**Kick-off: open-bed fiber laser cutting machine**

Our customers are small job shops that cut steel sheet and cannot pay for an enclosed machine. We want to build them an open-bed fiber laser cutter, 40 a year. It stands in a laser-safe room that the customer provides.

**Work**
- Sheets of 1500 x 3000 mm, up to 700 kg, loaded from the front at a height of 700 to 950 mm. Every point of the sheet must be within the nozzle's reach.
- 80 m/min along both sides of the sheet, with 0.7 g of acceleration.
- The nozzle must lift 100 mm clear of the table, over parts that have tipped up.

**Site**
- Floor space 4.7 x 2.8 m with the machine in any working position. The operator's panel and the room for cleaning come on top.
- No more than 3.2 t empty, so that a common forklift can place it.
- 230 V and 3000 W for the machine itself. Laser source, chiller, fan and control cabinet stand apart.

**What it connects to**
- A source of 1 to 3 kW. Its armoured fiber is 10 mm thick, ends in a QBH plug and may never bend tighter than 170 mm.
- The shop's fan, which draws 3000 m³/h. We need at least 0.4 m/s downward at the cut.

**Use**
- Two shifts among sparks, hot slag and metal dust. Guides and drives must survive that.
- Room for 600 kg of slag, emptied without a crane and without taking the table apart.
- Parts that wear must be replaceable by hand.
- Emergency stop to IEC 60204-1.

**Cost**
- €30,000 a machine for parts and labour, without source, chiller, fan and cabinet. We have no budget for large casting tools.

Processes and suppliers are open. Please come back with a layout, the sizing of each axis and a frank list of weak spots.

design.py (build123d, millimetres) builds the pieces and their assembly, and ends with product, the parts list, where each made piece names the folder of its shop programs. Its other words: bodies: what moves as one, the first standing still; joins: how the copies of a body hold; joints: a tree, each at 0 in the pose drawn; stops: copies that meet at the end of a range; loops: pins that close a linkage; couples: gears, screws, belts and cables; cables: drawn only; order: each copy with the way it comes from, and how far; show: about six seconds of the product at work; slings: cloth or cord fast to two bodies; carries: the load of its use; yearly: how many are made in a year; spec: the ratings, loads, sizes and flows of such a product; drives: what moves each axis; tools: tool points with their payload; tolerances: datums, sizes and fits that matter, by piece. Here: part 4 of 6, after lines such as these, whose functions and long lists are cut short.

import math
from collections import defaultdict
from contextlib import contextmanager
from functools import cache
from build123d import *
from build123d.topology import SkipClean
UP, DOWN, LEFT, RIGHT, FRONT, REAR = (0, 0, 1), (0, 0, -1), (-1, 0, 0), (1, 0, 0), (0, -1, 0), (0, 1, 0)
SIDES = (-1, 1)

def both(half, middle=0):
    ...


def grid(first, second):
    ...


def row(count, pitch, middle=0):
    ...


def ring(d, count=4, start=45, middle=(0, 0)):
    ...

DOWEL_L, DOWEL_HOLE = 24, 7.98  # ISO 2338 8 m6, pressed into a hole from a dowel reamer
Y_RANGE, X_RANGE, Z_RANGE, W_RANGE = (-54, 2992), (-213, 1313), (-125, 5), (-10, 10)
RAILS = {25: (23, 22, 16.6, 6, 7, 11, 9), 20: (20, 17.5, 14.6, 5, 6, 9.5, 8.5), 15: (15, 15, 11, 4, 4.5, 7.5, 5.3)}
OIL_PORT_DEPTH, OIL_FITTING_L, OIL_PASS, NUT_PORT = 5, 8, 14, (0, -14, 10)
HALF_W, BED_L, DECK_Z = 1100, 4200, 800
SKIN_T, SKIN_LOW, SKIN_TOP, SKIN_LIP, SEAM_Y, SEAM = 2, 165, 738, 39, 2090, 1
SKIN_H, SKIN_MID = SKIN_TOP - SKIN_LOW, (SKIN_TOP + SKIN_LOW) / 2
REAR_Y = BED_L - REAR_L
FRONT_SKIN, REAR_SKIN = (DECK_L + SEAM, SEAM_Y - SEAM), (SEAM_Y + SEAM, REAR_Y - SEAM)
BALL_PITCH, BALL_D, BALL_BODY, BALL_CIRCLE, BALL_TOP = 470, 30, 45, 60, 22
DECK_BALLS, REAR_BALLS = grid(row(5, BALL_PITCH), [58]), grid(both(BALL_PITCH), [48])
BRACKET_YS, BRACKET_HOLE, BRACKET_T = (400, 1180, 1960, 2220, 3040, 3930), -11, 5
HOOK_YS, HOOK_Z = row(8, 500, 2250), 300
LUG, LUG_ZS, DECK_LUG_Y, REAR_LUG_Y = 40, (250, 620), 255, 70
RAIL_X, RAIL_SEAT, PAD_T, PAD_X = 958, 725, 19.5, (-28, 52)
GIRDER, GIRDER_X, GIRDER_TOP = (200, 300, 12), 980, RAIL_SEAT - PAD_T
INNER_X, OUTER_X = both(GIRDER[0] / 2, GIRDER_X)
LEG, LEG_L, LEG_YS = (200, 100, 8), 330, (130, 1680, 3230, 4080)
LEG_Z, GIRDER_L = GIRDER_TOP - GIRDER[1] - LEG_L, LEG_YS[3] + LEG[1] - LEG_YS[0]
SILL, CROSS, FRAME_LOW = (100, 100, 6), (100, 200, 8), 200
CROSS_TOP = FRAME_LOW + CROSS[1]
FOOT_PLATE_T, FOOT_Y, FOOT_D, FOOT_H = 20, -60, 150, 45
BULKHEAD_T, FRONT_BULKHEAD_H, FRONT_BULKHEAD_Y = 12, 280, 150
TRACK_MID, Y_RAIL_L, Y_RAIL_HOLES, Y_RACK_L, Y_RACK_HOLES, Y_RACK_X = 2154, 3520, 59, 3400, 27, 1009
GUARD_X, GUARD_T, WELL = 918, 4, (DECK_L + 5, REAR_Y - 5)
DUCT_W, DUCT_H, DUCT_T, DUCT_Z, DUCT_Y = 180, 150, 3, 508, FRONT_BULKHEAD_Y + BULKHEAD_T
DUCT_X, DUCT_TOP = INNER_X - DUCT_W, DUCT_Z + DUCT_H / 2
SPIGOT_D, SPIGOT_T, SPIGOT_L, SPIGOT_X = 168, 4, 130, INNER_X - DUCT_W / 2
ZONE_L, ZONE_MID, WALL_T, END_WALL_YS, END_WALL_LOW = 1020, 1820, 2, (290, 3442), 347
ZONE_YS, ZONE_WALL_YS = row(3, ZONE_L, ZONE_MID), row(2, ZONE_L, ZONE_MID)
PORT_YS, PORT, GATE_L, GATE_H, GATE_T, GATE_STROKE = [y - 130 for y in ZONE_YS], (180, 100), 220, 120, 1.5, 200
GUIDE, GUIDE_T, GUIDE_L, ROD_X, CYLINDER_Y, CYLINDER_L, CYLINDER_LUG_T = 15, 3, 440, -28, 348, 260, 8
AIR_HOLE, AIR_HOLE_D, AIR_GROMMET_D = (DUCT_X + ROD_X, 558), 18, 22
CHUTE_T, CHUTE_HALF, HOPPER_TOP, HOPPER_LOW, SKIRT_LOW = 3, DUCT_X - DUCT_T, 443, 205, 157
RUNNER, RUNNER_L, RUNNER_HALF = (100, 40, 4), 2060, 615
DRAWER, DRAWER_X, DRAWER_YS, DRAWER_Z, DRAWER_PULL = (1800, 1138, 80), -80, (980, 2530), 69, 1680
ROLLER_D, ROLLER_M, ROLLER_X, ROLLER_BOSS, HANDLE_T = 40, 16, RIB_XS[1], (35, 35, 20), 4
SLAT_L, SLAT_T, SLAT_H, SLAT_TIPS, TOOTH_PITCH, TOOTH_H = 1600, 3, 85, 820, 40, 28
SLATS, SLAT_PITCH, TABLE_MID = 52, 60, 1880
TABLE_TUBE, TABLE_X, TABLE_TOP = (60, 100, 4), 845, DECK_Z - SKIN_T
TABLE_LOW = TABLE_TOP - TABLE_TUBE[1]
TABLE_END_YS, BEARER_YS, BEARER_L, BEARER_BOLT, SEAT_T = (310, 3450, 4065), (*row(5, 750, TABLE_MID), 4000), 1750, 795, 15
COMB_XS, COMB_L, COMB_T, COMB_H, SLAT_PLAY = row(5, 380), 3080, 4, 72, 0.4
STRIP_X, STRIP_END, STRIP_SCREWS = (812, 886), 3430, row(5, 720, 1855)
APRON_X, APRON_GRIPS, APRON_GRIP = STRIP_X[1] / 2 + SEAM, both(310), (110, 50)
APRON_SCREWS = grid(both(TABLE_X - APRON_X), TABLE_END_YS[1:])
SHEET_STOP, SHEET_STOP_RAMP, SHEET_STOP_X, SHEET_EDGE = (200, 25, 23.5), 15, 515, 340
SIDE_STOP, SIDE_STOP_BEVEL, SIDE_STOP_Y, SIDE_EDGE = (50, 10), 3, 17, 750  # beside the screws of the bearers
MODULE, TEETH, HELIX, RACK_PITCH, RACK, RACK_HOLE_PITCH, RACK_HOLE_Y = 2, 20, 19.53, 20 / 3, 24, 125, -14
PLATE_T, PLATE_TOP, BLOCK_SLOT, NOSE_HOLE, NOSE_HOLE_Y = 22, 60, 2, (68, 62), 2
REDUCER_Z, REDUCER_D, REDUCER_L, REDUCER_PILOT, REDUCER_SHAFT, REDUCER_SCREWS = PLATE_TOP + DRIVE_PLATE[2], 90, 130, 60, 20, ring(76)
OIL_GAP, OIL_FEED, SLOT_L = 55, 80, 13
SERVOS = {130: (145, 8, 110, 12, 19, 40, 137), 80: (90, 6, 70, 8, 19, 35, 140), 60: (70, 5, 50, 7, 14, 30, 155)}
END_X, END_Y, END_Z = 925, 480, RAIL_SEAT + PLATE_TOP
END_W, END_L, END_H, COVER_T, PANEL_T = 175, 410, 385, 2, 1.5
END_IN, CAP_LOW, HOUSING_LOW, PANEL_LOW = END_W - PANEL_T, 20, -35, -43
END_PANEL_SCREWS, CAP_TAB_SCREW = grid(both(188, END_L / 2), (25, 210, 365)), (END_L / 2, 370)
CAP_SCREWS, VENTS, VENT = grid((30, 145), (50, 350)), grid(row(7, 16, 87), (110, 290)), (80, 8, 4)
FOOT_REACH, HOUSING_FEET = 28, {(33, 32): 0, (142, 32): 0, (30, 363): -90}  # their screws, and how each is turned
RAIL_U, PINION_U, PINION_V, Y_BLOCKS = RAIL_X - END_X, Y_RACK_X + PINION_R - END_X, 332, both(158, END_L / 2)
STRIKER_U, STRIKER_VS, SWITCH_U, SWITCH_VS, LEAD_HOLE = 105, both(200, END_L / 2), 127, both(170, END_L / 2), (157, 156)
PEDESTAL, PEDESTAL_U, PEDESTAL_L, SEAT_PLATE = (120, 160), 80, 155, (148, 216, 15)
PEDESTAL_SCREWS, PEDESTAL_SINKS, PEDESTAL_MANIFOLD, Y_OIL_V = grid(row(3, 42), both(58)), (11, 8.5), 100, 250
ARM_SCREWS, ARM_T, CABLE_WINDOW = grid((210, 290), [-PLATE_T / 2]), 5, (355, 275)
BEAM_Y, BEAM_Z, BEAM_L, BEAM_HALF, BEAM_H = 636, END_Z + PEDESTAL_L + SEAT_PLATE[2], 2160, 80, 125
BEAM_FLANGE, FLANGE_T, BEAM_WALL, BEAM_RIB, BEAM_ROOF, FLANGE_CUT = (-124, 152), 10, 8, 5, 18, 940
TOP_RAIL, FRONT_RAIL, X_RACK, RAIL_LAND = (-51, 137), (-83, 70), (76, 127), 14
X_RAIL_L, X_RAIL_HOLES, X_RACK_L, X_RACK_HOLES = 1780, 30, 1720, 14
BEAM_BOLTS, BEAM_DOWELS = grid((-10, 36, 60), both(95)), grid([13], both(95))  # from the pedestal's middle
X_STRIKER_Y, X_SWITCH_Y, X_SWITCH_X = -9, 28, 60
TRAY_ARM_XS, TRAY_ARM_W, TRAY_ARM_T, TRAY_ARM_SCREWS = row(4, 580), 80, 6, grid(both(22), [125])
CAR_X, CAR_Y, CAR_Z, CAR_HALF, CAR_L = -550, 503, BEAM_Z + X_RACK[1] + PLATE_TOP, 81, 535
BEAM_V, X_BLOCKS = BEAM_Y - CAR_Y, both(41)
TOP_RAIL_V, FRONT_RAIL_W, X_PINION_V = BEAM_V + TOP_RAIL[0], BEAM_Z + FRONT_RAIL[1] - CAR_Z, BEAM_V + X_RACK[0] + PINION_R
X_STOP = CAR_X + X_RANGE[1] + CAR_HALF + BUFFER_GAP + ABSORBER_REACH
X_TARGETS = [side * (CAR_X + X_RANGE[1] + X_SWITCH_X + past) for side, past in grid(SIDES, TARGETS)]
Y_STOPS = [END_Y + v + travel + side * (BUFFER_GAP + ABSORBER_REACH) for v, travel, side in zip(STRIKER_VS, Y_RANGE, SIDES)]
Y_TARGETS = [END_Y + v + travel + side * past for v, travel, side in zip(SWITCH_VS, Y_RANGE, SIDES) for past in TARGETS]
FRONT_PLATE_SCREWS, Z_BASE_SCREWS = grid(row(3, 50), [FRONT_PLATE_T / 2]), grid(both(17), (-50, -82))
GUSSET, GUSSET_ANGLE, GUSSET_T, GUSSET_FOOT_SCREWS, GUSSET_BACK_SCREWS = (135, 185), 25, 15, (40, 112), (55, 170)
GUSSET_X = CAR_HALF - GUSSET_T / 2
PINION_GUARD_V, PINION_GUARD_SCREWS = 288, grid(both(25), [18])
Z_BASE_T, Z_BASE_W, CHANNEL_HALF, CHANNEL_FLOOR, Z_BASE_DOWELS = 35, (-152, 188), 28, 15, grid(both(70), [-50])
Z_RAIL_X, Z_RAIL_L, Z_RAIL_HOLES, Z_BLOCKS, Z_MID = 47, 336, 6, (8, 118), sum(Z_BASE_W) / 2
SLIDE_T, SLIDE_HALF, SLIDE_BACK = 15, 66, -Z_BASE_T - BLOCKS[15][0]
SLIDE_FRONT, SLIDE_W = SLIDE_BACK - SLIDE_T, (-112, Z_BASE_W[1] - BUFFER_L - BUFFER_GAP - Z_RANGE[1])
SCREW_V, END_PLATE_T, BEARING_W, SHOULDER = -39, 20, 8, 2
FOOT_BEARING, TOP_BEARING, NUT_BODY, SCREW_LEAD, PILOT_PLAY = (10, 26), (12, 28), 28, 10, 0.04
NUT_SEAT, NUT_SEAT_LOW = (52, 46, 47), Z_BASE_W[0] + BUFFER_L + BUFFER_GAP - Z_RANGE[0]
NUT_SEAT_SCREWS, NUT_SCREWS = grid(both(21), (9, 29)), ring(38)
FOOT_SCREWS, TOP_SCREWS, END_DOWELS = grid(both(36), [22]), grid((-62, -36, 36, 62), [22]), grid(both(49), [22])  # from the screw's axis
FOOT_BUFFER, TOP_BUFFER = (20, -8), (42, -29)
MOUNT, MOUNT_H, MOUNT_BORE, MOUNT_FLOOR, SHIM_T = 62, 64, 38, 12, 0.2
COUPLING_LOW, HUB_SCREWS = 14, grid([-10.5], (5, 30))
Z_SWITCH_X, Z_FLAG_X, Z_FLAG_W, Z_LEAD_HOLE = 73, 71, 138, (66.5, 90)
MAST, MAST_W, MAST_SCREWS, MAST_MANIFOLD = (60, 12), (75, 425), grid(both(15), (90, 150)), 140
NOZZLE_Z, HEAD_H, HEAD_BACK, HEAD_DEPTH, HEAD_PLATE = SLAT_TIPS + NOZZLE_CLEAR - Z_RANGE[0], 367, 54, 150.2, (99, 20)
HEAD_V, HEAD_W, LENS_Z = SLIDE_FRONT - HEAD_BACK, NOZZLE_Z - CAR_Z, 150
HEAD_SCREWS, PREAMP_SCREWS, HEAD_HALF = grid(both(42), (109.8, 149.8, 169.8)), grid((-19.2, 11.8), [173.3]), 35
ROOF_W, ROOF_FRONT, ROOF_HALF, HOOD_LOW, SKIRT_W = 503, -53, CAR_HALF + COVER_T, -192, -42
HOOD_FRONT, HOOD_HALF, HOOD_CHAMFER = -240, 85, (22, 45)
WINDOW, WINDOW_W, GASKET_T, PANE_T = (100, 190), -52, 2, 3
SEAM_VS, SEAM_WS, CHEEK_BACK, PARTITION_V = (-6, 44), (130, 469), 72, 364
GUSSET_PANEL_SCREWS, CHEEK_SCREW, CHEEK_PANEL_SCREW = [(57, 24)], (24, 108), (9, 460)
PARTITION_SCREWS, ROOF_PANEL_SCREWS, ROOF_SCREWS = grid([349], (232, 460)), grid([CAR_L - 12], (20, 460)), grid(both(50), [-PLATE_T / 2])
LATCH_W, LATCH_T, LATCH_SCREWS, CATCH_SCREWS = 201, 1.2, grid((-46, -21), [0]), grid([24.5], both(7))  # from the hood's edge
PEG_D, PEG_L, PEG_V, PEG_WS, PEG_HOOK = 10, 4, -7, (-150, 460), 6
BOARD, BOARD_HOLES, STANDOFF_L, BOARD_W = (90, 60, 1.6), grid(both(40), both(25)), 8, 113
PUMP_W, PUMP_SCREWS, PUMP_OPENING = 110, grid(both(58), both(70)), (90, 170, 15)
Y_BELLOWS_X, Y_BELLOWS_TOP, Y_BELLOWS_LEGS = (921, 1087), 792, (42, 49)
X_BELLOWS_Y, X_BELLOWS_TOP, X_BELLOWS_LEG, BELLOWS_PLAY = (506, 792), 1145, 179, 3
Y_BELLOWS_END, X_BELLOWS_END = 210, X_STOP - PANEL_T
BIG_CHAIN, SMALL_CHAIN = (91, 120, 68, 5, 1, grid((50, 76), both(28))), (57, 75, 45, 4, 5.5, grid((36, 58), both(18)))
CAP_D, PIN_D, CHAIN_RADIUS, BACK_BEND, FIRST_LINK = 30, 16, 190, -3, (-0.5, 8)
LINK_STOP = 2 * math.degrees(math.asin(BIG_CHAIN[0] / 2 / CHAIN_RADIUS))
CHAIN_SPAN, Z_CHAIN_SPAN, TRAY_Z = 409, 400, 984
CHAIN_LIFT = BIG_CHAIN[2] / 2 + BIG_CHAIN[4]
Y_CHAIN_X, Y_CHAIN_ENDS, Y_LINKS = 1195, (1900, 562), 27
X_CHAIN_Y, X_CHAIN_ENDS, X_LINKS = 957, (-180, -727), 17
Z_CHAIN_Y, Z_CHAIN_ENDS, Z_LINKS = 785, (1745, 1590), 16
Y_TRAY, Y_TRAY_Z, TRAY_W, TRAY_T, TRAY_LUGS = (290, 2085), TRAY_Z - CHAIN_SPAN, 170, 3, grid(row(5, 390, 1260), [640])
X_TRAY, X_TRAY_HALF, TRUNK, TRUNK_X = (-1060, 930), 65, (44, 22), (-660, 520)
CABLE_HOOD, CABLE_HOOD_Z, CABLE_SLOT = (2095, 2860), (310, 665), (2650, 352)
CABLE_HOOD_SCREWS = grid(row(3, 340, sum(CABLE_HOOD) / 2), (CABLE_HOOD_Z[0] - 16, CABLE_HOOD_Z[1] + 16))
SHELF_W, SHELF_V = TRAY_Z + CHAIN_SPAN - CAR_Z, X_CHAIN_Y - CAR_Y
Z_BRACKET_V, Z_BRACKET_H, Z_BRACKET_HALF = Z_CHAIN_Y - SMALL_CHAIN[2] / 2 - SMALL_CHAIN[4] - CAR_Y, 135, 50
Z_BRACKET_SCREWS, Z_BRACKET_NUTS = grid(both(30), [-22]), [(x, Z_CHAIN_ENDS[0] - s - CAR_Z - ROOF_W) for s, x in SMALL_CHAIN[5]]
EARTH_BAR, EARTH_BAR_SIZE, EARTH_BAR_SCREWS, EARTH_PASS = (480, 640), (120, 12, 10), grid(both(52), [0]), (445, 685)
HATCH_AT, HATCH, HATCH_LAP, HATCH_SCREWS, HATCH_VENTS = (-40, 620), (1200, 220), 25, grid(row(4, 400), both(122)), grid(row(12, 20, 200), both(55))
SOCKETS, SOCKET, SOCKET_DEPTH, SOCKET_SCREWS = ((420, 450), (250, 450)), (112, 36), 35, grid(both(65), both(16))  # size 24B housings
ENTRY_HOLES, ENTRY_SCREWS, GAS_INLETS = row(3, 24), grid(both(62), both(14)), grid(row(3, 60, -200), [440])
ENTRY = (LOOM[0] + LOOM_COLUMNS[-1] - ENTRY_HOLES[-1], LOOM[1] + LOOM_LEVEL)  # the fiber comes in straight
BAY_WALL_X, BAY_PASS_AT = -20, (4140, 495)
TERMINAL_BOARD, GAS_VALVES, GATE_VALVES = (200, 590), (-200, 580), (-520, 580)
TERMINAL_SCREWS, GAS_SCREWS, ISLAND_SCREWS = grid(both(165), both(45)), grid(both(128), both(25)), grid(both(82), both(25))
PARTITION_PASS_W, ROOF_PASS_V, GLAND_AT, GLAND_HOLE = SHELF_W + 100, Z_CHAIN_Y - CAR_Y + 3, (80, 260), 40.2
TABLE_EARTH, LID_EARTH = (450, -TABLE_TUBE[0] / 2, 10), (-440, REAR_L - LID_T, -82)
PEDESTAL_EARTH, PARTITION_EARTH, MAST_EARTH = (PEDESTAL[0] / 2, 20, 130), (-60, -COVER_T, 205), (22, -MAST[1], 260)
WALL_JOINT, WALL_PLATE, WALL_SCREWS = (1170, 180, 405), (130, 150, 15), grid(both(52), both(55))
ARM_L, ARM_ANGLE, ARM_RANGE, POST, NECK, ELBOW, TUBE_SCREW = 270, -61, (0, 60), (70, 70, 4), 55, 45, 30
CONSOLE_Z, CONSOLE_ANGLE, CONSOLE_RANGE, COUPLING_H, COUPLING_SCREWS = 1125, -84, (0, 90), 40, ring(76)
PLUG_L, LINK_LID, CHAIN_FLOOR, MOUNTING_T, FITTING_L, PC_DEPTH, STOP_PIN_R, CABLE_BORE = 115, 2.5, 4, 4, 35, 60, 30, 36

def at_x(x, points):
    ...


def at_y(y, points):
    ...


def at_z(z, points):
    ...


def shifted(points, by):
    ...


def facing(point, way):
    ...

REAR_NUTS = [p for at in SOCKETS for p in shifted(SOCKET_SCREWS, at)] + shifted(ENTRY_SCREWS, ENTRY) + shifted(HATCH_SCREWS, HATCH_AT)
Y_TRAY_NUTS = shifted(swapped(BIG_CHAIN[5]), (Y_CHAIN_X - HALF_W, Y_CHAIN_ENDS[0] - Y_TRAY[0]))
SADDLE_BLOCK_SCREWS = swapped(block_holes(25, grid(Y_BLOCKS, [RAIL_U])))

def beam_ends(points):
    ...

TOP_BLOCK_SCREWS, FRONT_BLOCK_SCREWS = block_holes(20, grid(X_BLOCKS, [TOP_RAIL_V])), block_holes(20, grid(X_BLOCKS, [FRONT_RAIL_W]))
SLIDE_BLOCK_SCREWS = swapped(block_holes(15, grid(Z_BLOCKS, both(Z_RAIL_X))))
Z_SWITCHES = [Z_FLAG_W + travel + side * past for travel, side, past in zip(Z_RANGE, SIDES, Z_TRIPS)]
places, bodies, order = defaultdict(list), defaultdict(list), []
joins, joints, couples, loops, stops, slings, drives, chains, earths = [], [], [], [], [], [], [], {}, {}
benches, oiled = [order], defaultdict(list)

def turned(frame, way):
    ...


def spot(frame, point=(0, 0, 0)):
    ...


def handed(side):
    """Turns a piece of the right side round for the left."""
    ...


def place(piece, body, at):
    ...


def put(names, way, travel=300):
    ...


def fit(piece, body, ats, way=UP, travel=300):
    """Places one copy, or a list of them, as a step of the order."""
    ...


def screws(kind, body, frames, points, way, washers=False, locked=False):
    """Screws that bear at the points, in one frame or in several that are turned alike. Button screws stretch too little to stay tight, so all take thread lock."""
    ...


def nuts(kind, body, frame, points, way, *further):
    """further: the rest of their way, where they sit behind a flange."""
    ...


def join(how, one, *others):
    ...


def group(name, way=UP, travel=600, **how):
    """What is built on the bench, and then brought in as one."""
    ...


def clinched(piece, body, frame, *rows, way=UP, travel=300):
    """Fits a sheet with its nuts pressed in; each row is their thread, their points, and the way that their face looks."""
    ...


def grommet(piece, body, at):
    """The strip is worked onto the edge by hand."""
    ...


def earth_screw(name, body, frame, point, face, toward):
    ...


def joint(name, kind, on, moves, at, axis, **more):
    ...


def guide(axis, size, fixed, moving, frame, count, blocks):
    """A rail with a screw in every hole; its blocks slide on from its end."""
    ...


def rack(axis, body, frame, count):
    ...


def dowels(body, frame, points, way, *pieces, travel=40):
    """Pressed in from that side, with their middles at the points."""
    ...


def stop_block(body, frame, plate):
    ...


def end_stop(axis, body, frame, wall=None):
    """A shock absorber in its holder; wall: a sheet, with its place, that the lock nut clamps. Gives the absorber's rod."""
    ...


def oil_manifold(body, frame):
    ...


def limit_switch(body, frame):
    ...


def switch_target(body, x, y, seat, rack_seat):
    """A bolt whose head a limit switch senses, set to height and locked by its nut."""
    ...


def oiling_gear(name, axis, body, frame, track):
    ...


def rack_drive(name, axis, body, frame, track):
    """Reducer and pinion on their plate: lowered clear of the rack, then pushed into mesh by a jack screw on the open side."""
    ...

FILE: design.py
def servo(name, axis, flange, body, at, screw, turn=0, aside=0):
    """aside: how far off its axis it is lowered, until its shaft is over the bore."""
    pair = [place(f"{axis} servo", body, at * Rot(0, 0, turn)), place(f"{axis} servo rotor", f"{name} rotor", at)]
    order.append({"put": pair, "path": [[0, 0, SERVOS[flange][5] + 1], [aside, 0, 1], [0, 0, 400]]})
    screws(screw, body, at, at_z(SERVOS[flange][3], ring(SERVOS[flange][0])), UP)
    return pair


def on_standoffs(piece, body, frame, pattern=BOARD_HOLES):
    fit("Standoff", body, [frame * Pos(x, y, 0) for x, y in pattern], turned(frame, UP), 10)
    fit(piece, body, frame * Pos(0, 0, STANDOFF_L), turned(frame, UP), 40)
    screws("Button screw M3x6", body, frame, at_z(STANDOFF_L + BOARD[2], pattern), UP)
    return frame * Pos(0, 0, STANDOFF_L + BOARD[2])


def in_panel(piece, body, frame, behind=COVER_T):
    fit(piece, body, frame, turned(frame, UP), 50)
    fit("Panel nut", body, frame * facing((0, 0, -behind), DOWN), turned(frame, DOWN), FITTING_L)


def bisected(short, low, high):
    for _ in range(32):
        middle = (low + high) / 2
        low, high = (middle, high) if short(middle) else (low, middle)
    return low


@cache
def chain_pivots(links, pitch, span, end):
    """The pivots of a drag chain that runs out from (0, 0), turns on a half circle and comes back to (end, span)."""
    r = span / 2

    def laid(straight):
        def point(s):
            turn = min(max(s - straight, 0) / r, math.pi)
            return (min(s, straight) + r * math.sin(turn) - max(s - straight - math.pi * r, 0), r - r * math.cos(turn))

        run = [0]
        for _ in range(links):
            last = point(run[-1])
            run.append(bisected(lambda s: math.dist(point(s), last) < pitch, run[-1], run[-1] + 2 * pitch))
        return [point(s) for s in run]

    straight = (links * pitch + end - math.pi * r) / 2
    for _ in range(4):
        straight += (end - laid(straight)[-1][0]) / 2
    return laid(straight)


def chain_headings(axis, travel=0):
    links, pitch, span, end, way = chains[axis]["sizes"]
    pivots = chain_pivots(links, pitch, span, end + way * travel)
    return pivots, [math.degrees(math.atan2(abs(b[1] - a[1]), b[0] - a[0])) for a, b in zip(pivots, pivots[1:])]


def chain_bends(axis, travel=0):
    headings = chain_headings(axis, travel)[1]
    return [b - a for a, b in zip([0, *headings], headings)]


def drag_chain(axis, size, fixed, moving, origin, out, over, links, span, end):
    """Both end brackets, and the links between them, each on its pivot."""
    frame, big = Plane(origin=origin, x_dir=out, z_dir=over).location, size is BIG_CHAIN
    kind, screw = ("Chain", "Button screw M5x10") if big else ("Z chain", "Cap screw M5x16")
    chains[axis] = {"sizes": (links, size[0], span, end, sum(out)), "middles": []}
    pivots, headings = chain_headings(axis)

    def pins(body, at, link):
        for side in SIDES if big else ():
            join("press", fit("Chain pin", body, at * facing((0, side * size[1] / 2, 0), (0, side, 0)), turned(at, (0, side, 0)), 12), link)

    last = frame * Pos(end, 0, span) * Rot(0, 180, 0)
    for name, body, at, way, side in (("fixed", fixed, frame, -1, -1 if big else 1), ("moving", moving, last, 1, 1)):
        bracket = place(f"{kind} {name} end", body, at)
        order.append({"put": [bracket], "path": [turned(at, (-20 * way, 0, -side)), turned(at, (0, 0, -100 * side))]})
        screws(screw, body, at, [(way * x, y, side * (size[2] / 2 - CHAIN_FLOOR)) for x, y in size[5]], (0, 0, -side))
    before = fixed
    with group(f"{axis} chain", in_place="opened"):
        for k, ((s, h), heading, bend) in enumerate(zip(pivots, headings, chain_bends(axis)), 1):
            name, at = f"{axis} chain {k}", frame * Pos(s, 0, h) * Rot(0, -heading, 0)
            link = place(f"{kind} link", name, at)
            benches[-1].append({"put": [link], "in_place": "opened"})
            pins(name, at, link)
            swing = {"range": [round(limit - bend, 2) for limit in (BACK_BEND, LINK_STOP)], "limp": True} if k > 1 else {"range": FIRST_LINK}
            joint(name, "hinge", before, name, spot(at), turned(frame, FRONT), **swing)
            chains[axis]["middles"].append([name, spot(at, (size[0] / 2, 0, 0)), turned(at, RIGHT)])
            before = name
    pins(moving, last, bracket)
    loops.append({"between": [before, moving], "at": spot(last), "axis": turned(frame, FRONT)})


HAND = {-1: "Left", 1: "Right"}
joint("Y", "slide", "frame", "gantry", (RAIL_X, BEAM_Y, RAIL_SEAT + RAILS[25][1]), REAR, range=Y_RANGE)
joint("X", "slide", "gantry", "carriage", (CAR_X, BEAM_Y + TOP_RAIL[0], BEAM_Z + TOP_RAIL[1] + RAILS[20][1]), RIGHT, range=X_RANGE)
joint("Z", "slide", "carriage", "slide", (CAR_X, CAR_Y + SLIDE_BACK, CAR_Z), UP, range=Z_RANGE)
joint("W", "slide", "slide", "lens", (CAR_X, CAR_Y + HEAD_V, NOZZLE_Z + LENS_Z), UP, range=W_RANGE)

# The bed is MAG welded, stress relieved and painted as one
legs, girders, sills, ducts, duct_roofs, pads, gates = {}, {}, {}, {}, {}, {}, []
for side, y in grid(SIDES, LEG_YS):
    plate = fit("Foot plate", "frame", Pos(side * GIRDER_X, y, LEG_Z))
    legs[side, y] = join("weld", fit("Leg", "frame", Pos(side * GIRDER_X, y + LEG[1] / 2, LEG_Z)), plate)
members = [join("weld", fit("Cross member", "frame", facing((-INNER_X, y + LEG[1] / 2, CROSS_TOP - CROSS[1] / 2), RIGHT)), legs[-1, y], legs[1, y]) for y in LEG_YS]
for side in SIDES:
    for k, piece in enumerate(("Long sill", "Long sill", "Short sill")):
        at = facing((side * (OUTER_X - SILL[0] / 2), LEG_YS[k] + LEG[1], FRAME_LOW + SILL[1] / 2), REAR)
        sills[side, k] = join("weld", fit(piece, "frame", at), legs[side, LEG_YS[k]], legs[side, LEG_YS[k + 1]])
    girders[side] = join("weld", fit(f"{HAND[side]} girder", "frame", Pos(side * GIRDER_X, LEG_YS[0], GIRDER_TOP - GIRDER[1] / 2)), *(legs[side, y] for y in LEG_YS))
front_bulkhead = join("weld", fit("Front bulkhead", "frame", Pos(0, FRONT_BULKHEAD_Y, CROSS_TOP), UP, 400), members[0], *girders.values())
rear_bulkhead = join("weld", fit("Rear bulkhead", "frame", Pos(0, REAR_Y, CROSS_TOP), UP, 400), members[3], *girders.values())
hopper = {side: join("weld", fit("Hopper side", "frame", Pos(side * (CHUTE_HALF + DUCT_T / 2), 0, 0), UP, 600), *members[1:3]) for side in SIDES}
for piece, y, under in zip(("Front chute", "Middle chute", "Rear chute"), LEG_YS, (members[:1], members[1:2], [])):
    join("weld", fit(piece, "frame", Pos(0, y, CROSS_TOP), UP, 600), *hopper.values(), *under)
for side in SIDES:
    out, inward = (side, 0, 0), (-side, 0, 0)
    with group(f"{HAND[side].lower()} duct"):
        at = Pos(side * INNER_X, DUCT_Y, DUCT_Z) * Rot(0, 90 - 90 * side, 0)
        ducts[side] = join("weld", fit("Fume duct", "frame", at), girders[side], hopper[side], front_bulkhead, rear_bulkhead)
        plate = join("weld", fit("Duct plate", "frame", at, turned(at, DOWN)), ducts[side], girders[side])
    duct_roofs[side] = ducts[side] if side > 0 else plate
    join("weld", fit("Duct spigot", "frame", facing((side * SPIGOT_X, REAR_Y + BULKHEAD_T, DUCT_Z), REAR), REAR), rear_bulkhead)
    for y in PORT_YS:
        gates.append(Pos(side * DUCT_X, y, DUCT_Z) * Rot(0, 90 - 90 * side, 0))
        for flip in (0, 180):
            join("weld", fit("Gate guide", "frame", gates[-1] * Pos(0, GATE_STROKE / 2, 0) * Rot(flip, 0, 0) * Pos(-GUIDE, 0, -GATE_H / 2 - GUIDE_T), inward), ducts[side])
        join("weld", fit("Cylinder lug", "frame", gates[-1] * Pos(0, CYLINDER_Y, 0), inward), ducts[side])
    for seat in fit("Table seat", "frame", [Pos(side * BEARER_BOLT, y, TABLE_LOW - TABLE_TUBE[1]) * handed(side) for y in BEARER_YS]):
        join("weld", seat, girders[side])
    for y in ZONE_YS:
        join("weld", fit("Spark shield", "frame", Pos(side * DUCT_X, y, DUCT_TOP) * handed(side)), duct_roofs[side])
    pads[side] = Pos(side * RAIL_X, TRACK_MID, RAIL_SEAT) * handed(side)
    long_pad = join("weld", fit("Rail pad", "frame", pads[side]), girders[side])
    join("weld", fit("Short rail pad", "frame", pads[side]), girders[side], long_pad)
    join("weld", fit("Track guard", "frame", Pos(side * GUARD_X, sum(WELL) / 2, GIRDER_TOP) * handed(side)), girders[side])
    for y in BRACKET_YS:
        join("weld", fit("Skin bracket", "frame", Pos(side * OUTER_X, y, SKIN_TOP - SKIN_T) * handed(side), out), girders[side])
        join("weld", fit("Skin bracket", "frame", Pos(side * OUTER_X, y, SKIN_LOW + SKIN_T) * handed(side) * Rot(180, 0, 0), out), sills[side, sum(y > leg for leg in LEG_YS) - 1])
    for y, low in ((DECK_LUG_Y, sills[side, 0]), (BED_L - REAR_LUG_Y, legs[side, LEG_YS[3]])):
        for z, bearer in zip(LUG_ZS, (low, girders[side])):
            join("weld", fit("Cover lug", "frame", facing((side * OUTER_X, y, z), out), out), bearer)
for lug in fit("Cover lug", "frame", [facing(p, RIGHT) for p in at_x(OUTER_X, TRAY_LUGS)], RIGHT):
    join("weld", lug, girders[1])
for y in HOOK_YS:
    join("weld", fit("Cable hook", "frame", Pos(OUTER_X, y, HOOK_Z), RIGHT), sills[1, sum(y > leg for leg in LEG_YS) - 1])
join("weld", fit("Console pad", "frame", facing((OUTER_X, *WALL_JOINT[1:]), RIGHT), RIGHT), girders[1], legs[1, LEG_YS[0]])
cross_walls = {}
for piece, y in (*grid(["End wall"], END_WALL_YS), *grid(["Zone wall"], ZONE_WALL_YS)):
    cross_walls[y] = join("weld", fit(piece, "frame", Pos(0, y, 0), UP, 700), *hopper.values(), *duct_roofs.values())
runner_stops = []
for k, y in enumerate(DRAWER_YS):
    for side in SIDES:
        runner = join("weld", fit("Drawer runner", "frame", facing((0, y + side * RUNNER_HALF, FRAME_LOW - RUNNER[0] / 2), (0, -side, 0)), DOWN, 20), sills[-1, k], sills[1, k])
        at = Pos(DRAWER_X + ROLLER_X + ROLLER_D / 2, y + side * (RUNNER_HALF - RUNNER[1] / 2), FRAME_LOW - RUNNER[0] + RUNNER[2])
        runner_stops.append(join("weld", fit("Runner stop", "frame", at, (0, -side, 0), 60), runner))
fit("Levelling foot", "frame", [Pos(side * GIRDER_X, y + FOOT_Y, 0) for side, y in legs], DOWN, 120)
fit("Nut M20", "frame", [Pos(side * GIRDER_X, y + FOOT_Y, LEG_Z) for side, y in legs], UP, 90)

# Extraction gates
for x, y in grid(both(AIR_HOLE[0]), (*ZONE_WALL_YS, END_WALL_YS[1])):
    bush = join("snap", place("Tube grommet", "frame", facing((x, y, AIR_HOLE[1]), REAR)), cross_walls[y])
    order.append({"put": [bush], "path": [[0, 20, 0], [0, 0, -40], [math.copysign(200, -x), 0, 0], [0, 0, 600]]})
for k, at in enumerate(gates, 1):
    name, back, nose = f"gate {k}", turned(at, REAR), at * facing((ROD_X, CYLINDER_Y, 0), REAR)
    pair = [place("Gate cylinder", "frame", nose), place("Gate cylinder rod", name, nose)]
    from_well = [turned(at, (-200, 0, 0)), [0, 0, 600]]
    from_front = [turned(at, (0, -GATE_L - 24, 0)), turned(at, (-10, 0, 0)), [0, 0, -25], *from_well]
    order.append({"put": pair, "path": from_well})
    order.append({"put": [place("Nose nut", "frame", nose * facing((0, 0, -CYLINDER_LUG_T), DOWN))], "path": from_front})
    order.append({"put": [place("Nut M6", name, at * facing((ROD_X, GATE_L / 2, 0), REAR))], "path": [turned(at, (0, -20, 0)), *from_well]})
    order.append({"put": [place("Duct gate", name, at)], "path": from_front})
    nuts("Nyloc nut M6", name, at, [(ROD_X, GATE_L / 2 - GATE_T, 0)], FRONT, (-200, 0, 0))
    joint(name, "slide", "frame", name, spot(nose), back, range=[0, GATE_STROKE])
    drives.append({"joint": name, "by": pair, "rated": 73, "peak": 104, "speed": 500})  # its pull at 6 bar, and 70% of it

# Y tracks
tracks, y_buffers = {}, {}
for side in SIDES:
    guide("Y", 25, "frame", "gantry", pads[side] * Rot(0, 0, -90), Y_RAIL_HOLES, [side * (TRACK_MID - END_Y - v) for v in Y_BLOCKS])
    tracks[side] = rack("Y", "frame", Pos(side * Y_RACK_X, TRACK_MID, RAIL_SEAT) * Rot(0, 0, -90 * side), Y_RACK_HOLES)
    for way, y in zip(SIDES, Y_STOPS):
        y_buffers[side, way] = end_stop("Y", "frame", Pos(side * (END_X + STRIKER_U), y, GIRDER_TOP) * Rot(0, 0, -90 * way))
for y in Y_TARGETS:
    switch_target("frame", END_X + SWITCH_U, y, GIRDER_TOP, RAIL_SEAT)

# Slat table
with group("table"):
    level = TABLE_TOP - TABLE_TUBE[1] / 2
    bearers = fit("Table bearer", "frame", [Pos(0, y, level - TABLE_TUBE[1]) for y in BEARER_YS])
    table_sides = [join("weld", fit("Table side", "frame", Pos(x, WELL[0], level)), *bearers) for x in both(TABLE_X)]
    table_ends = [join("weld", fit("Table end", "frame", Pos(0, y, level) * Rot(flip, 0, 0)), *table_sides) for y, flip in zip(TABLE_END_YS, (180, 0, 0))]
    combs = [join("weld", fit("Slat comb", "frame", Pos(x, TABLE_MID, TABLE_LOW)), *bearers[:5], *table_ends[:2]) for x in COMB_XS]
    for x in both(SHEET_STOP_X):
        join("weld", fit("Sheet stop", "frame", Pos(x, SHEET_EDGE, TABLE_TOP)), table_ends[0])
    for k in (0, 3):
        join("weld", fit("Side stop", "frame", Pos(-SIDE_EDGE, BEARER_YS[k] + SIDE_STOP_Y, TABLE_LOW) * handed(-1)), bearers[k], combs[0])
screws("Cap screw M10x20", "frame", Pos(0, 0, TABLE_LOW - TABLE_TUBE[1] + TABLE_TUBE[2]), at_z(0, grid(both(BEARER_BOLT), BEARER_YS)), UP, washers=True)
earth_screw("table", "frame", places["Table bearer"][-1], TABLE_EARTH, FRONT, DOWN)
slats = [join("rests", slat, *combs) for slat in fit("Slat", "frame", [Pos(0, y, SLAT_TIPS - SLAT_H) for y in row(SLATS, SLAT_PITCH, TABLE_MID)])]
fit("Edge strip", "frame", [Pos(side * TABLE_X, STRIP_SCREWS[2], DECK_Z) * handed(side) for side in SIDES])
screws("Button screw M4x8", "frame", Pos(0, 0, DECK_Z), at_z(0, grid(both(TABLE_X), STRIP_SCREWS)), UP)
fit("Table apron", "frame", [Pos(x, 0, DECK_Z) for x in both(APRON_X)])
screws("Button screw M4x8", "frame", places["Table apron"], at_z(0, APRON_SCREWS), UP)

# End seats with their reducers, and the housings over them
ends, y_drives, y_manifolds, seat_plates, housings = {}, {}, {}, {}, {}
for side in SIDES:
    ends[side], hand, inward = Pos(side * END_X, END_Y, END_Z), HAND[side], (-side, 0, 0)
    y_drives[side] = ends[side] * Pos(side * PINION_U, PINION_V, -PLATE_TOP) * Rot(0, 0, -90 * side)
    with group(f"{hand.lower()} end seat", path=[[0, 0, BLOCK_SLOT + 0.2], [side * 2.2 * MODULE, 0, 0], [0, 0, 300]]):
        middle = ends[side] * Pos(side * PEDESTAL_U, BEAM_Y - END_Y, 0)
        column, saddle = middle * handed(side), fit(f"{hand} saddle", "gantry", ends[side])
        fit("Pedestal", "gantry", column)
        screws("Cap screw M8x30", "gantry", column, at_z(PEDESTAL_SINKS[0] - PLATE_T, PEDESTAL_SCREWS), DOWN)
        seat_plates[side] = fit("Seat plate", "gantry", column * Pos(0, 0, BEAM_Z - END_Z))
        screws("Cap screw M8x25", "gantry", column, at_z(BEAM_Z - END_Z - PEDESTAL_SINKS[1], PEDESTAL_SCREWS), UP)
        y_manifolds[side] = oil_manifold("gantry", middle * facing((0, PEDESTAL[1] / 2, PEDESTAL_MANIFOLD), REAR))
        for way, v, switch_v, limit in zip(SIDES, STRIKER_VS, SWITCH_VS, Y_RANGE):
            hung = Rot(0, 0, 90 * way) * Rot(180, 0, 0)
            stops.append({"joint": "Y", "at": limit, "between": [stop_block("gantry", ends[side] * Pos(side * STRIKER_U, v, -PLATE_T) * hung, saddle), y_buffers[side, way]]})
            if side > 0:
                limit_switch("gantry", ends[side] * Pos(SWITCH_U, switch_v, -PLATE_T) * hung)
        oiling_gear(f"{hand.lower()} Y oiler", "Y", "gantry", y_drives[side] * Pos(side * OIL_GAP, 0, 0), tracks[side])
        if side > 0:
            earth_screw("gantry", "gantry", column, PEDESTAL_EARTH, RIGHT, REAR)
            gantry_board = on_standoffs("Junction board", "gantry", column * facing((PEDESTAL[0] / 2, 0, PEDESTAL_L / 2), RIGHT))
    screws("Cap screw M6x20", "gantry", ends[side], [(side * u, v, -7) for u, v in SADDLE_BLOCK_SCREWS], UP)
    rack_drive(f"{hand.lower()} Y", "Y", "gantry", y_drives[side], tracks[side])
    feet = [ends[side] * Pos(side * u, v, 0) * Rot(0, 0, side * turn) for (u, v), turn in HOUSING_FEET.items()]
    with group(f"{hand.lower()} housing"):
        rows = (4, at_x(side * (END_IN - COVER_T), END_PANEL_SCREWS), inward), (4, [(side * u, END_L - 2 * COVER_T, w) for u, w in CAP_SCREWS], FRONT)
        housings[side] = clinched(f"{hand} end housing", "gantry", ends[side], *rows)
        for foot in feet:
            join("weld", fit("Housing foot", "gantry", foot, turned(foot, REAR), 100), housings[side])
        grommet("End grommet", "gantry", ends[side] * facing((0, *CABLE_WINDOW), inward))
    screws("Button screw M5x10", "gantry", feet, [(0, 0, ARM_T)], UP)

# The beam is lowered from a hoist onto both end seats
BEAM, CAR = Pos(0, BEAM_Y, BEAM_Z), Pos(CAR_X, CAR_Y, CAR_Z)
with group("beam"):
    beam = fit("Beam", "gantry", BEAM)
    guide("X", 20, "gantry", "carriage", BEAM * Pos(0, *TOP_RAIL), X_RAIL_HOLES, [CAR_X + x for x in X_BLOCKS])
    guide("X", 20, "gantry", "carriage", BEAM * facing((0, *FRONT_RAIL), FRONT), X_RAIL_HOLES, [CAR_X + x for x in X_BLOCKS])
    x_track = rack("X", "gantry", BEAM * Pos(0, *X_RACK), X_RACK_HOLES)
    beam_stops = {side: BEAM * Pos(side * X_STOP, 0, 0) for side in SIDES}
    x_buffers = [end_stop("X", "gantry", at * Pos(0, X_STRIKER_Y, BEAM_H) * handed(-side), (f"{HAND[side]} bellows wall", at)) for side, at in beam_stops.items()]
    for x in X_TARGETS:
        switch_target("gantry", x, BEAM_Y + X_SWITCH_Y, BEAM_Z + BEAM_H, BEAM_Z + X_RACK[1])
screws("Cap screw M10x25", "gantry", BEAM, at_z(FLANGE_T, beam_ends(BEAM_BOLTS)), UP, washers=True)
for x, y in beam_ends(BEAM_DOWELS):  # once the beam is square, each hole is drilled and reamed through beam and seat together
    dowels("gantry", BEAM, [(x, y, FLANGE_T - DOWEL_L / 2)], UP, beam, seat_plates[math.copysign(1, x)])
y_servos = [servo(f"{HAND[side].lower()} Y", "Y", 130, "gantry", y_drives[side] * Pos(0, 0, REDUCER_Z + REDUCER_L), "Cap screw M8x25", aside=-side) for side in SIDES]
tray_arms = [BEAM * Pos(x, 0, 0) for x in TRAY_ARM_XS]
with group("X tray", REAR, 400):
    arms = fit("Tray arm", "gantry", tray_arms)
    x_tray = join("weld", clinched("X chain tray", "gantry", Pos(0, X_CHAIN_Y, TRAY_Z), (5, at_z(-COVER_T, shifted(BIG_CHAIN[5], (X_CHAIN_ENDS[0], 0))), DOWN)), *arms)
    join("weld", fit("Cable trunk", "gantry", Pos(0, X_CHAIN_Y - X_TRAY_HALF, TRAY_Z - COVER_T)), x_tray, *arms[1:3])
screws("Cap screw M6x16", "gantry", tray_arms, at_z(-TRAY_ARM_T, TRAY_ARM_SCREWS), DOWN, washers=True)

# Carriage
X_DRIVE = CAR * Pos(0, X_PINION_V, -PLATE_TOP)
with group("carriage", path=[[0, 0, BLOCK_SLOT + 0.2], [0, 2.2 * MODULE, 0], [0, 0, 300]]):
    carriage_plate = fit("Carriage plate", "carriage", CAR)
    fit("Gusset", "carriage", [CAR * Pos(x, 0, 0) for x in both(GUSSET_X)])
    screws("Cap screw M5x20", "carriage", CAR, at_z(12 - PLATE_T, grid(both(GUSSET_X), GUSSET_FOOT_SCREWS)), DOWN)
    for side, limit, buffer in zip(SIDES, X_RANGE, x_buffers):
        hung = handed(side) * Rot(180, 0, 0)
        stops.append({"joint": "X", "at": limit, "between": [stop_block("carriage", CAR * Pos(side * CAR_HALF, BEAM_V + X_STRIKER_Y, -PLATE_T) * hung, carriage_plate), buffer]})
        limit_switch("carriage", CAR * Pos(side * X_SWITCH_X, BEAM_V + X_SWITCH_Y, -PLATE_T) * hung)
    oiling_gear("X oiler", "X", "carriage", X_DRIVE * Pos(OIL_GAP, 0, 0), x_track)
    fit("Pinion guard", "carriage", CAR * Pos(0, PINION_GUARD_V, -PLATE_T), DOWN, 60)
    screws("Button screw M5x10", "carriage", places["Pinion guard"], at_z(-COVER_T, PINION_GUARD_SCREWS), DOWN)
screws("Cap screw M5x16", "carriage", CAR, at_z(-9, TOP_BLOCK_SCREWS), UP)
x_manifold = oil_manifold("carriage", CAR * Pos(0, TOP_RAIL_V, 0))
front_plate = fit("Front plate", "carriage", CAR, FRONT)
screws("Cap screw M5x16", "carriage", CAR, at_y(9, FRONT_BLOCK_SCREWS), FRONT)
screws("Cap screw M8x25", "carriage", CAR, at_z(-9, FRONT_PLATE_SCREWS), UP)
rack_drive("X", "X", "carriage", X_DRIVE, x_track)
x_servo = servo("X", "X", 80, "carriage", X_DRIVE * Pos(0, 0, REDUCER_Z + REDUCER_L), "Cap screw M6x20", 180)

# Z unit
FOOT, TOP, NUT_AT = (CAR * Pos(0, SCREW_V, w) for w in (*Z_BASE_W, NUT_SEAT_LOW))
Z_SERVO, HEAD = TOP * Pos(0, 0, END_PLATE_T + MOUNT_H), CAR * Pos(0, HEAD_V, HEAD_W)
with group("Z base", FRONT, 300):
    z_base = fit("Z base", "carriage", CAR)
    for x in both(Z_RAIL_X):
        guide("Z", 15, "carriage", "slide", CAR * Plane(origin=(x, -Z_BASE_T, Z_MID), x_dir=UP, z_dir=FRONT).location, Z_RAIL_HOLES, [w - Z_MID for w in Z_BLOCKS])
    for w in Z_SWITCHES:
        limit_switch("carriage", CAR * Plane(origin=(Z_SWITCH_X, -Z_BASE_T, w), x_dir=UP, z_dir=FRONT).location)
    foot_plate = fit("Z foot plate", "carriage", FOOT, DOWN, 60)
    screws("Cap screw M6x25", "carriage", FOOT, at_z(7 - END_PLATE_T, FOOT_SCREWS), DOWN)
screws("Cap screw M8x25", "carriage", CAR, at_y(8.5 - CHANNEL_FLOOR, Z_BASE_SCREWS), FRONT)
screws("Cap screw M5x20", "carriage", CAR, at_y(25 - Z_BASE_T, grid(both(GUSSET_X), GUSSET_BACK_SCREWS)), FRONT)
dowels("carriage", CAR, at_y(0, Z_BASE_DOWELS), FRONT, z_base, front_plate, travel=60)  # reamed together, once the rails stand plumb
RINGS = (("inner ring", "Z rotor"), ("outer ring", "carriage"))
with group("ball screw", UP, 400):
    screw_pair = put([place("Ball screw", "Z rotor", TOP * Pos(0, 0, SHOULDER)), place("Ball nut", "slide", NUT_AT * Pos(0, 0, NUT_SEAT[2]))], UP)
    nut_seat = fit("Nut seat", "slide", NUT_AT, DOWN)
    screws("Cap screw M5x20", "slide", NUT_AT, at_z(NUT_SEAT[2] + 10, NUT_SCREWS), UP)
    nut_port = NUT_AT * Pos(0, 0, NUT_SEAT[2]) * Pos(*NUT_PORT)
    fit("Oil fitting", "slide", nut_port, UP, 6)
    # The journal is ground k5 for this ring, and drawn at its nominal size
    join("press", screw_pair[0], put([place(f"Foot bearing {part}", body, FOOT * Pos(0, 0, -BEARING_W)) for part, body in RINGS], DOWN, 20)[0])
low_buffer = fit("Z buffer", "carriage", FOOT * Pos(*FOOT_BUFFER, 0), UP, 20)
with group("Z top plate", UP, 100):
    top_plate = fit("Z top plate", "carriage", TOP)
    top_buffer = fit("Z buffer", "carriage", TOP * facing((*TOP_BUFFER, 0), DOWN), DOWN, 20)
screws("Cap screw M6x25", "carriage", TOP, at_z(END_PLATE_T - 7, TOP_SCREWS), UP)
for z in (SHOULDER, SHOULDER + BEARING_W):
    put([place(f"Thrust bearing {part}", body, TOP * Pos(0, 0, z)) for part, body in RINGS], UP, 80)
fit("Bearing shim", "carriage", TOP * Pos(0, 0, SHOULDER + 2 * BEARING_W), UP, 60)
fit("Lock nut", "Z rotor", TOP * Pos(0, 0, SHOULDER + 2 * BEARING_W), UP, 60)
fit("Z motor mount", "carriage", TOP * Pos(0, 0, END_PLATE_T), UP, 100)
coupling = fit("Shaft coupling", "Z rotor", TOP * Pos(0, 0, END_PLATE_T + COUPLING_LOW), UP, 60)
z_servo = servo("Z", "Z", 60, "carriage", Z_SERVO, "Cap screw M5x80", 180)
join("clamp", coupling, screw_pair[0], z_servo[1])
joint("Z rotor", "hinge", "carriage", "Z rotor", spot(TOP), UP)
couples.append({"follows": "Z rotor", "drive": "Z", "ratio": -360 / SCREW_LEAD, "between": screw_pair, "unit": True})
with group("Z slide", FRONT, 300):
    z_slide = fit("Z slide", "slide", CAR)
    screws("Cap screw M8x12", "slide", CAR, [(Z_FLAG_X, SLIDE_BACK, Z_FLAG_W)], REAR, locked=True)  # its head passes 2 from the limit switches
screws("Cap screw M4x12", "slide", CAR, at_y(SLIDE_FRONT + 7, SLIDE_BLOCK_SCREWS), FRONT)
screws("Cap screw M5x16", "slide", CAR, at_y(SLIDE_FRONT + 8, shifted(NUT_SEAT_SCREWS, (0, NUT_SEAT_LOW))), FRONT)
# The slide is run to each end, where the nut centres that end plate; the plate is then tightened, and reamed together with the base
dowels("carriage", FOOT, at_z(0, END_DOWELS), DOWN, z_base, foot_plate)
dowels("carriage", TOP, at_z(0, END_DOWELS), UP, z_base, top_plate)
stops += [{"joint": "Z", "at": Z_RANGE[0], "between": [nut_seat, low_buffer]}, {"joint": "Z", "at": Z_RANGE[1], "between": [z_slide, top_buffer]}]
fit("Chain mast", "slide", CAR * Pos(0, SLIDE_FRONT, MAST_W[0]), FRONT)
screws("Cap screw M6x25", "slide", CAR, at_y(SLIDE_FRONT - MAST[1], MAST_SCREWS), FRONT)
earth_screw("slide", "slide", places["Chain mast"][0], MAST_EARTH, FRONT, UP)
z_manifold = oil_manifold("slide", places["Chain mast"][0] * Plane(origin=(0, -MAST[1], MAST_MANIFOLD), x_dir=UP, z_dir=FRONT).location)
head_parts = (("Cutting head", "slide", 0), ("Lens carrier", "lens", LENS_Z), ("Nozzle", "slide", 0), ("Ceramic ring", "slide", 12), ("Fiber plug", "slide", HEAD_H))
head = put([place(piece, body, HEAD * Pos(0, 0, z)) for piece, body, z in head_parts], FRONT)
screws("Cap screw M6x25", "slide", HEAD, at_y(HEAD_BACK - HEAD_PLATE[1] + 8, HEAD_SCREWS), FRONT)
fit("Preamplifier", "slide", HEAD * Pos(HEAD_HALF, 0, 0), RIGHT, 60)
screws("Cap screw M3x16", "slide", HEAD, at_x(HEAD_HALF + 11, PREAMP_SCREWS), RIGHT)

# Z housing
with group("Z housing", UP, 800):
    PARTITION, cheeks = CAR * Pos(0, PARTITION_V, 0), {}
    rows = [(4, at_x(side * CAR_HALF, ROOF_PANEL_SCREWS), (-side, 0, 0)) for side in SIDES]
    roof = clinched("Z roof", "carriage", CAR, (5, at_z(ROOF_W - COVER_T, shifted(Z_BRACKET_SCREWS, (0, Z_BRACKET_V))), DOWN), *rows)
    rows = [(4, at_x(side * CAR_HALF, shifted(PARTITION_SCREWS, (-PARTITION_V, 0))), (-side, 0, 0)) for side in SIDES]
    rows += [(3, at_y(0, shifted(BOARD_HOLES, (0, BOARD_W))), REAR), (4, at_y(0, [PARTITION_EARTH[::2]]), REAR)]
    partition = join("weld", clinched("Z partition", "carriage", PARTITION, *rows, way=DOWN, travel=600), roof)
    join("weld", fit("X chain shelf", "carriage", PARTITION * Pos(0, 0, SHELF_W), LEFT), partition)
    for side in SIDES:
        at, nut = CAR * Pos(side * (CAR_HALF + COVER_T / 2), 0, 0), (4, at_x(-side * COVER_T / 2, [CHEEK_PANEL_SCREW]), (-side, 0, 0))
        cheeks[side] = join("weld", clinched("Z cheek", "carriage", at, nut, way=(side, 0, 0)), roof)
    for side in SIDES:
        catch = CAR * facing((side * ROOF_HALF, ROOF_FRONT, LATCH_W), (side, 0, 0))
        fit("Latch catch", "carriage", catch, (side, 0, 0), 40)
        screws("Button screw M4x10", "carriage", catch, at_z(LATCH_T, CATCH_SCREWS), UP)
        nuts("Nyloc nut M4", "carriage", catch, at_z(-COVER_T, CATCH_SCREWS), DOWN)
    grommet("Partition grommet", "carriage", PARTITION * facing((0, 0, PARTITION_PASS_W), REAR))
    grommet("Roof grommet", "carriage", CAR * Pos(0, ROOF_PASS_V, ROOF_W))
    earth_screw("carriage", "carriage", PARTITION, PARTITION_EARTH, FRONT, UP)
    carriage_board = on_standoffs("Junction board", "carriage", CAR * facing((0, PARTITION_V - COVER_T, BOARD_W), FRONT))
    PUMP = CAR * Plane(origin=(0, PARTITION_V, PUMP_W), x_dir=LEFT, z_dir=REAR).location
    benches[-1].append({"put": [place("Oil pump", "carriage", PUMP)], "path": [[0, 6, 0], [200, 0, 0]]})
    screws("Cap screw M5x16", "carriage", PUMP, at_z(MOUNTING_T, PUMP_SCREWS), UP)
    nuts("Nyloc nut M5", "carriage", PUMP, at_z(-COVER_T, PUMP_SCREWS), DOWN)  # thread lock would crack its plastic
screws("Button screw M5x10", "carriage", CAR, at_y(CAR_L + COVER_T, ROOF_SCREWS), REAR)
for side in SIDES:
    out = (side, 0, 0)
    screws("Button screw M4x10", "carriage", CAR, at_x(side * ROOF_HALF, [CHEEK_SCREW]), out)
    fit(f"{HAND[side]} Z panel", "carriage", CAR * Pos(side * (ROOF_HALF + PANEL_T / 2), 0, 0), out, 100)
    screws("Button screw M4x10", "carriage", CAR, at_x(side * (ROOF_HALF + PANEL_T), GUSSET_PANEL_SCREWS), out)
    screws("Button screw M4x8", "carriage", CAR, at_x(side * (ROOF_HALF + PANEL_T), [CHEEK_PANEL_SCREW, *PARTITION_SCREWS, *ROOF_PANEL_SCREWS]), out)
clinched("Z chain bracket", "carriage", CAR * Pos(0, Z_BRACKET_V, ROOF_W), (5, at_y(-COVER_T, Z_BRACKET_NUTS), FRONT))
screws("Button screw M5x10", "carriage", CAR * Pos(0, Z_BRACKET_V, ROOF_W), at_z(COVER_T, Z_BRACKET_SCREWS), UP)


def from_behind(y, at):
    return Plane(origin=(at[0], y, at[1]), x_dir=LEFT, z_dir=REAR).location


# Valves and terminals on the rear bulkhead
for piece, at, pattern in (("Terminal board", TERMINAL_BOARD, TERMINAL_SCREWS), ("Gas valve block", GAS_VALVES, GAS_SCREWS), ("Gate valve island", GATE_VALVES, ISLAND_SCREWS)):
    fit(piece, "frame", from_behind(REAR_Y + BULKHEAD_T, at), REAR)
    screws("Button screw M5x10", "frame", from_behind(REAR_Y + BULKHEAD_T, at), at_z(MOUNTING_T, pattern), UP)
fit("Earth bar", "frame", from_behind(REAR_Y + BULKHEAD_T, EARTH_BAR), REAR)
screws("Cap screw M5x20", "frame", places["Earth bar"], at_z(EARTH_BAR_SIZE[2], EARTH_BAR_SCREWS), UP)

# Skins, deck and rear cover
for piece, span in (("Left front skin", FRONT_SKIN), ("Left rear skin", REAR_SKIN)):
    fit(piece, "frame", Pos(-HALF_W, span[0], SKIN_MID) * Rot(0, 180, 0), LEFT)
fit("Right front skin", "frame", Pos(HALF_W, FRONT_SKIN[0], SKIN_MID), RIGHT)
clinched("Right rear skin", "frame", Pos(HALF_W, REAR_SKIN[0], SKIN_MID), (5, at_x(-SKIN_T, shifted(CABLE_HOOD_SCREWS, (-REAR_SKIN[0], -SKIN_MID))), LEFT), way=RIGHT)
grommet("Skin grommet", "frame", facing((HALF_W, *CABLE_SLOT), RIGHT))
for z, way in ((SKIN_TOP, UP), (SKIN_LOW, DOWN)):
    screws("Button screw M5x10", "frame", Pos(0, 0, z), at_z(0, grid(both(OUTER_X + BRACKET_HOLE), BRACKET_YS)), way)
lids = {}

for part, frame, balls, lug_y in (("Deck", Pos(0, 0, 0), DECK_BALLS, DECK_LUG_Y), ("Rear", Pos(0, BED_L, 0) * handed(-1), REAR_BALLS, REAR_LUG_Y)):
    with group(f"{part.lower()} cover", turned(frame, FRONT), 400):
        cover = fit(f"{part} cover", "frame", frame * Pos(0, 0, SKIN_LOW))
        if part == "Rear":
            join("press", cover, *nuts("Clinch nut M4", "frame", Pos(), at_y(BED_L - SKIN_T, REAR_NUTS), FRONT))
        lids[part] = join("weld", fit(f"{part} lid", "frame", frame * Pos(0, 0, DECK_Z)), cover)
        if part == "Rear":
            join("weld", fit("Bay partition", "frame", Pos(BAY_WALL_X, 0, 0), DOWN, 700), cover, lids[part])
            grommet("Bay grommet", "frame", facing((BAY_WALL_X, *BAY_PASS_AT), RIGHT) * Rot(0, 0, 90))
        else:
            plates = {side: Pos(side * sum(Y_BELLOWS_X) / 2, Y_BELLOWS_END, GIRDER_TOP) for side in SIDES}
            deck_ends = {side: join("weld", fit("Deck end plate", "frame", at, REAR, 100), lids[part]) for side, at in plates.items()}
        units = [frame * Pos(x, y, DECK_Z) for x, y in balls]
        fit("Ball transfer", "frame", units, UP, 40)
        screws("Button screw M5x10", "frame", units, at_z(3, ring(BALL_CIRCLE, 3, 90)), UP)
        if part == "Rear":
            for piece, at, pattern in (*(("Rear socket", at, SOCKET_SCREWS) for at in SOCKETS), ("Cable entry frame", ENTRY, ENTRY_SCREWS)):
                fit(piece, "frame", from_behind(BED_L, at), REAR, 100)
                screws("Button screw M4x10", "frame", from_behind(BED_L, at), at_z(MOUNTING_T, pattern), UP)
            for at in GAS_INLETS:
                in_panel("Gas inlet", "frame", from_behind(BED_L, at))
        else:
            fit("Cable gland", "frame", facing((HALF_W, *GLAND_AT), RIGHT), RIGHT, 20)
            fit("Gland nut", "frame", facing((HALF_W - SKIN_T, *GLAND_AT), LEFT), LEFT, 20)
    for side in SIDES:
        screws("Button screw M8x16", "frame", frame, [(side * HALF_W, lug_y, z) for z in LUG_ZS], (side, 0, 0))
earth_screw("cover", "frame", places["Rear lid"][0], LID_EARTH, FRONT, LEFT)
fit("Service hatch", "frame", from_behind(BED_L, HATCH_AT), REAR)
screws("Button screw M4x8", "frame", places["Service hatch"], at_z(PANEL_T, HATCH_SCREWS), UP)

Y_GAPS = {"Front": (Y_BELLOWS_END, END_Y + COVER_T), "Rear": (END_Y + END_L - COVER_T, REAR_Y)}
X_GAPS = {-1: (-X_BELLOWS_END, CAR_X - ROOF_HALF), 1: (CAR_X + ROOF_HALF, X_BELLOWS_END)}
for side in SIDES:
    for (part, gap), end in zip(Y_GAPS.items(), (deck_ends[side], lids["Rear"])):
        at = Pos(side * sum(Y_BELLOWS_X) / 2, gap[side > 0], Y_BELLOWS_TOP) * Rot(0, 0, -90 * side)
        slings.append([join("glue", place(f"{part} Y bellows", "frame", at), end, housings[side]), "frame", "gantry"])
    at = Pos(X_GAPS[side][0], sum(X_BELLOWS_Y) / 2, X_BELLOWS_TOP)
    slings.append([join("glue", place(f"{HAND[side]} X bellows", "gantry", at), f"{HAND[side]} bellows wall-1", cheeks[side]), "gantry", "carriage"])
order += [{"put": [name], "in_place": "opened"} for name, *_ in slings]

# Covers of the gantry
for side in SIDES:
    clinched(f"{HAND[side]} end cap", "gantry", ends[side], (4, at_x(side * (END_IN - COVER_T), [CAP_TAB_SCREW]), (-side, 0, 0)), travel=400)
    screws("Button screw M4x8", "gantry", ends[side], [(side * u, END_L, w) for u, w in CAP_SCREWS], REAR)
    fit(f"{HAND[side]} end panel", "gantry", ends[side] * Pos(END_IN if side > 0 else -END_W, 0, 0), (side, 0, 0))
    screws("Button screw M4x8", "gantry", ends[side], at_x(side * END_W, [*END_PANEL_SCREWS, CAP_TAB_SCREW]), (side, 0, 0))

# Drag chains
clinched("Y chain tray", "frame", Pos(HALF_W, Y_TRAY[0], Y_TRAY_Z), (5, at_z(-TRAY_T, Y_TRAY_NUTS), DOWN), way=RIGHT)
screws("Button screw M8x16", "frame", Pos(HALF_W + TRAY_T, 0, 0), at_x(0, TRAY_LUGS), RIGHT)
fit("Y chain arm", "gantry", ends[1] * Pos(END_W, 0, 0), RIGHT)
screws("Button screw M8x20", "gantry", ends[1], at_x(END_W + ARM_T, ARM_SCREWS), RIGHT)
drag_chain("Y", BIG_CHAIN, "frame", "gantry", (Y_CHAIN_X, Y_CHAIN_ENDS[0], Y_TRAY_Z + CHAIN_LIFT), FRONT, UP, Y_LINKS, CHAIN_SPAN, Y_CHAIN_ENDS[0] - Y_CHAIN_ENDS[1])
drag_chain("X", BIG_CHAIN, "gantry", "carriage", (X_CHAIN_ENDS[0], X_CHAIN_Y, TRAY_Z + CHAIN_LIFT), LEFT, UP, X_LINKS, CHAIN_SPAN, X_CHAIN_ENDS[0] - X_CHAIN_ENDS[1])
drag_chain("Z", SMALL_CHAIN, "carriage", "slide", (CAR_X, Z_CHAIN_Y, Z_CHAIN_ENDS[0]), UP, FRONT, Z_LINKS, Z_CHAIN_SPAN, Z_CHAIN_ENDS[1] - Z_CHAIN_ENDS[0])
fit("Cable hood", "frame", Pos(HALF_W, CABLE_HOOD[0], CABLE_HOOD_Z[0]), RIGHT)
screws("Button screw M5x10", "frame", Pos(HALF_W + PANEL_T, 0, 0), at_x(0, CABLE_HOOD_SCREWS), RIGHT)

# The hood slides over the cheeks and drops behind their hooks; its two latches draw its pegs home
HOOD = CAR * Pos(0, ROOF_FRONT, 0)
with group("hood", path=[[0, 0, PEG_HOOK + 0.5], [0, -300, 0]]):
    inside = HOOD_HALF - PANEL_T
    hood = clinched("Head hood", "carriage", HOOD, *[(4, at_x(side * inside, shifted(LATCH_SCREWS, (0, LATCH_W))), (-side, 0, 0)) for side in SIDES])
    for side, w in grid(SIDES, PEG_WS):
        join("weld", fit("Hood peg", "carriage", HOOD * facing((side * inside, PEG_V, w), (-side, 0, 0)), (-side, 0, 0), 20), hood)
    join("weld", fit("Hood lid", "carriage", HOOD * Pos(0, 0, ROOF_W)), hood)
    gasket = join("glue", fit("Window gasket", "carriage", CAR * Pos(0, HOOD_FRONT + PANEL_T, WINDOW_W), REAR), hood)
    join("glue", fit("Filter window", "carriage", CAR * Pos(0, HOOD_FRONT + PANEL_T + GASKET_T, WINDOW_W), REAR), gasket)
for side in SIDES:
    lever = HOOD * facing((side * HOOD_HALF, 0, LATCH_W), (side, 0, 0))
    order.append({"put": [place("Hood latch", "carriage", lever)], "path": [[side, 4, 0], [40 * side, 0, 0]]})
    screws("Button screw M4x6", "carriage", lever, at_z(LATCH_T, LATCH_SCREWS), UP)

# Console
WALL = Pos(*WALL_JOINT)
ARM = WALL * Rot(0, 0, ARM_ANGLE)
KNEE = ARM * Pos(ARM_L, 0, 0)
DESK = KNEE * Pos(0, 0, CONSOLE_Z - WALL_JOINT[2]) * Rot(0, 0, CONSOLE_ANGLE - ARM_ANGLE)
wall_joint = put([place("Wall joint", "frame", WALL), place("Wall joint knuckle", "console arm", ARM)], RIGHT)
screws("Cap screw M8x30", "frame", WALL, at_x(HALF_W + WALL_PLATE[2] - WALL_JOINT[0], WALL_SCREWS), RIGHT)
fit("Console arm", "console arm", ARM * Plane(origin=(NECK, 0, 0), x_dir=DOWN, z_dir=RIGHT).location, turned(ARM, RIGHT), 100)
fit("Arm elbow", "console arm", KNEE, turned(ARM, RIGHT), 100)
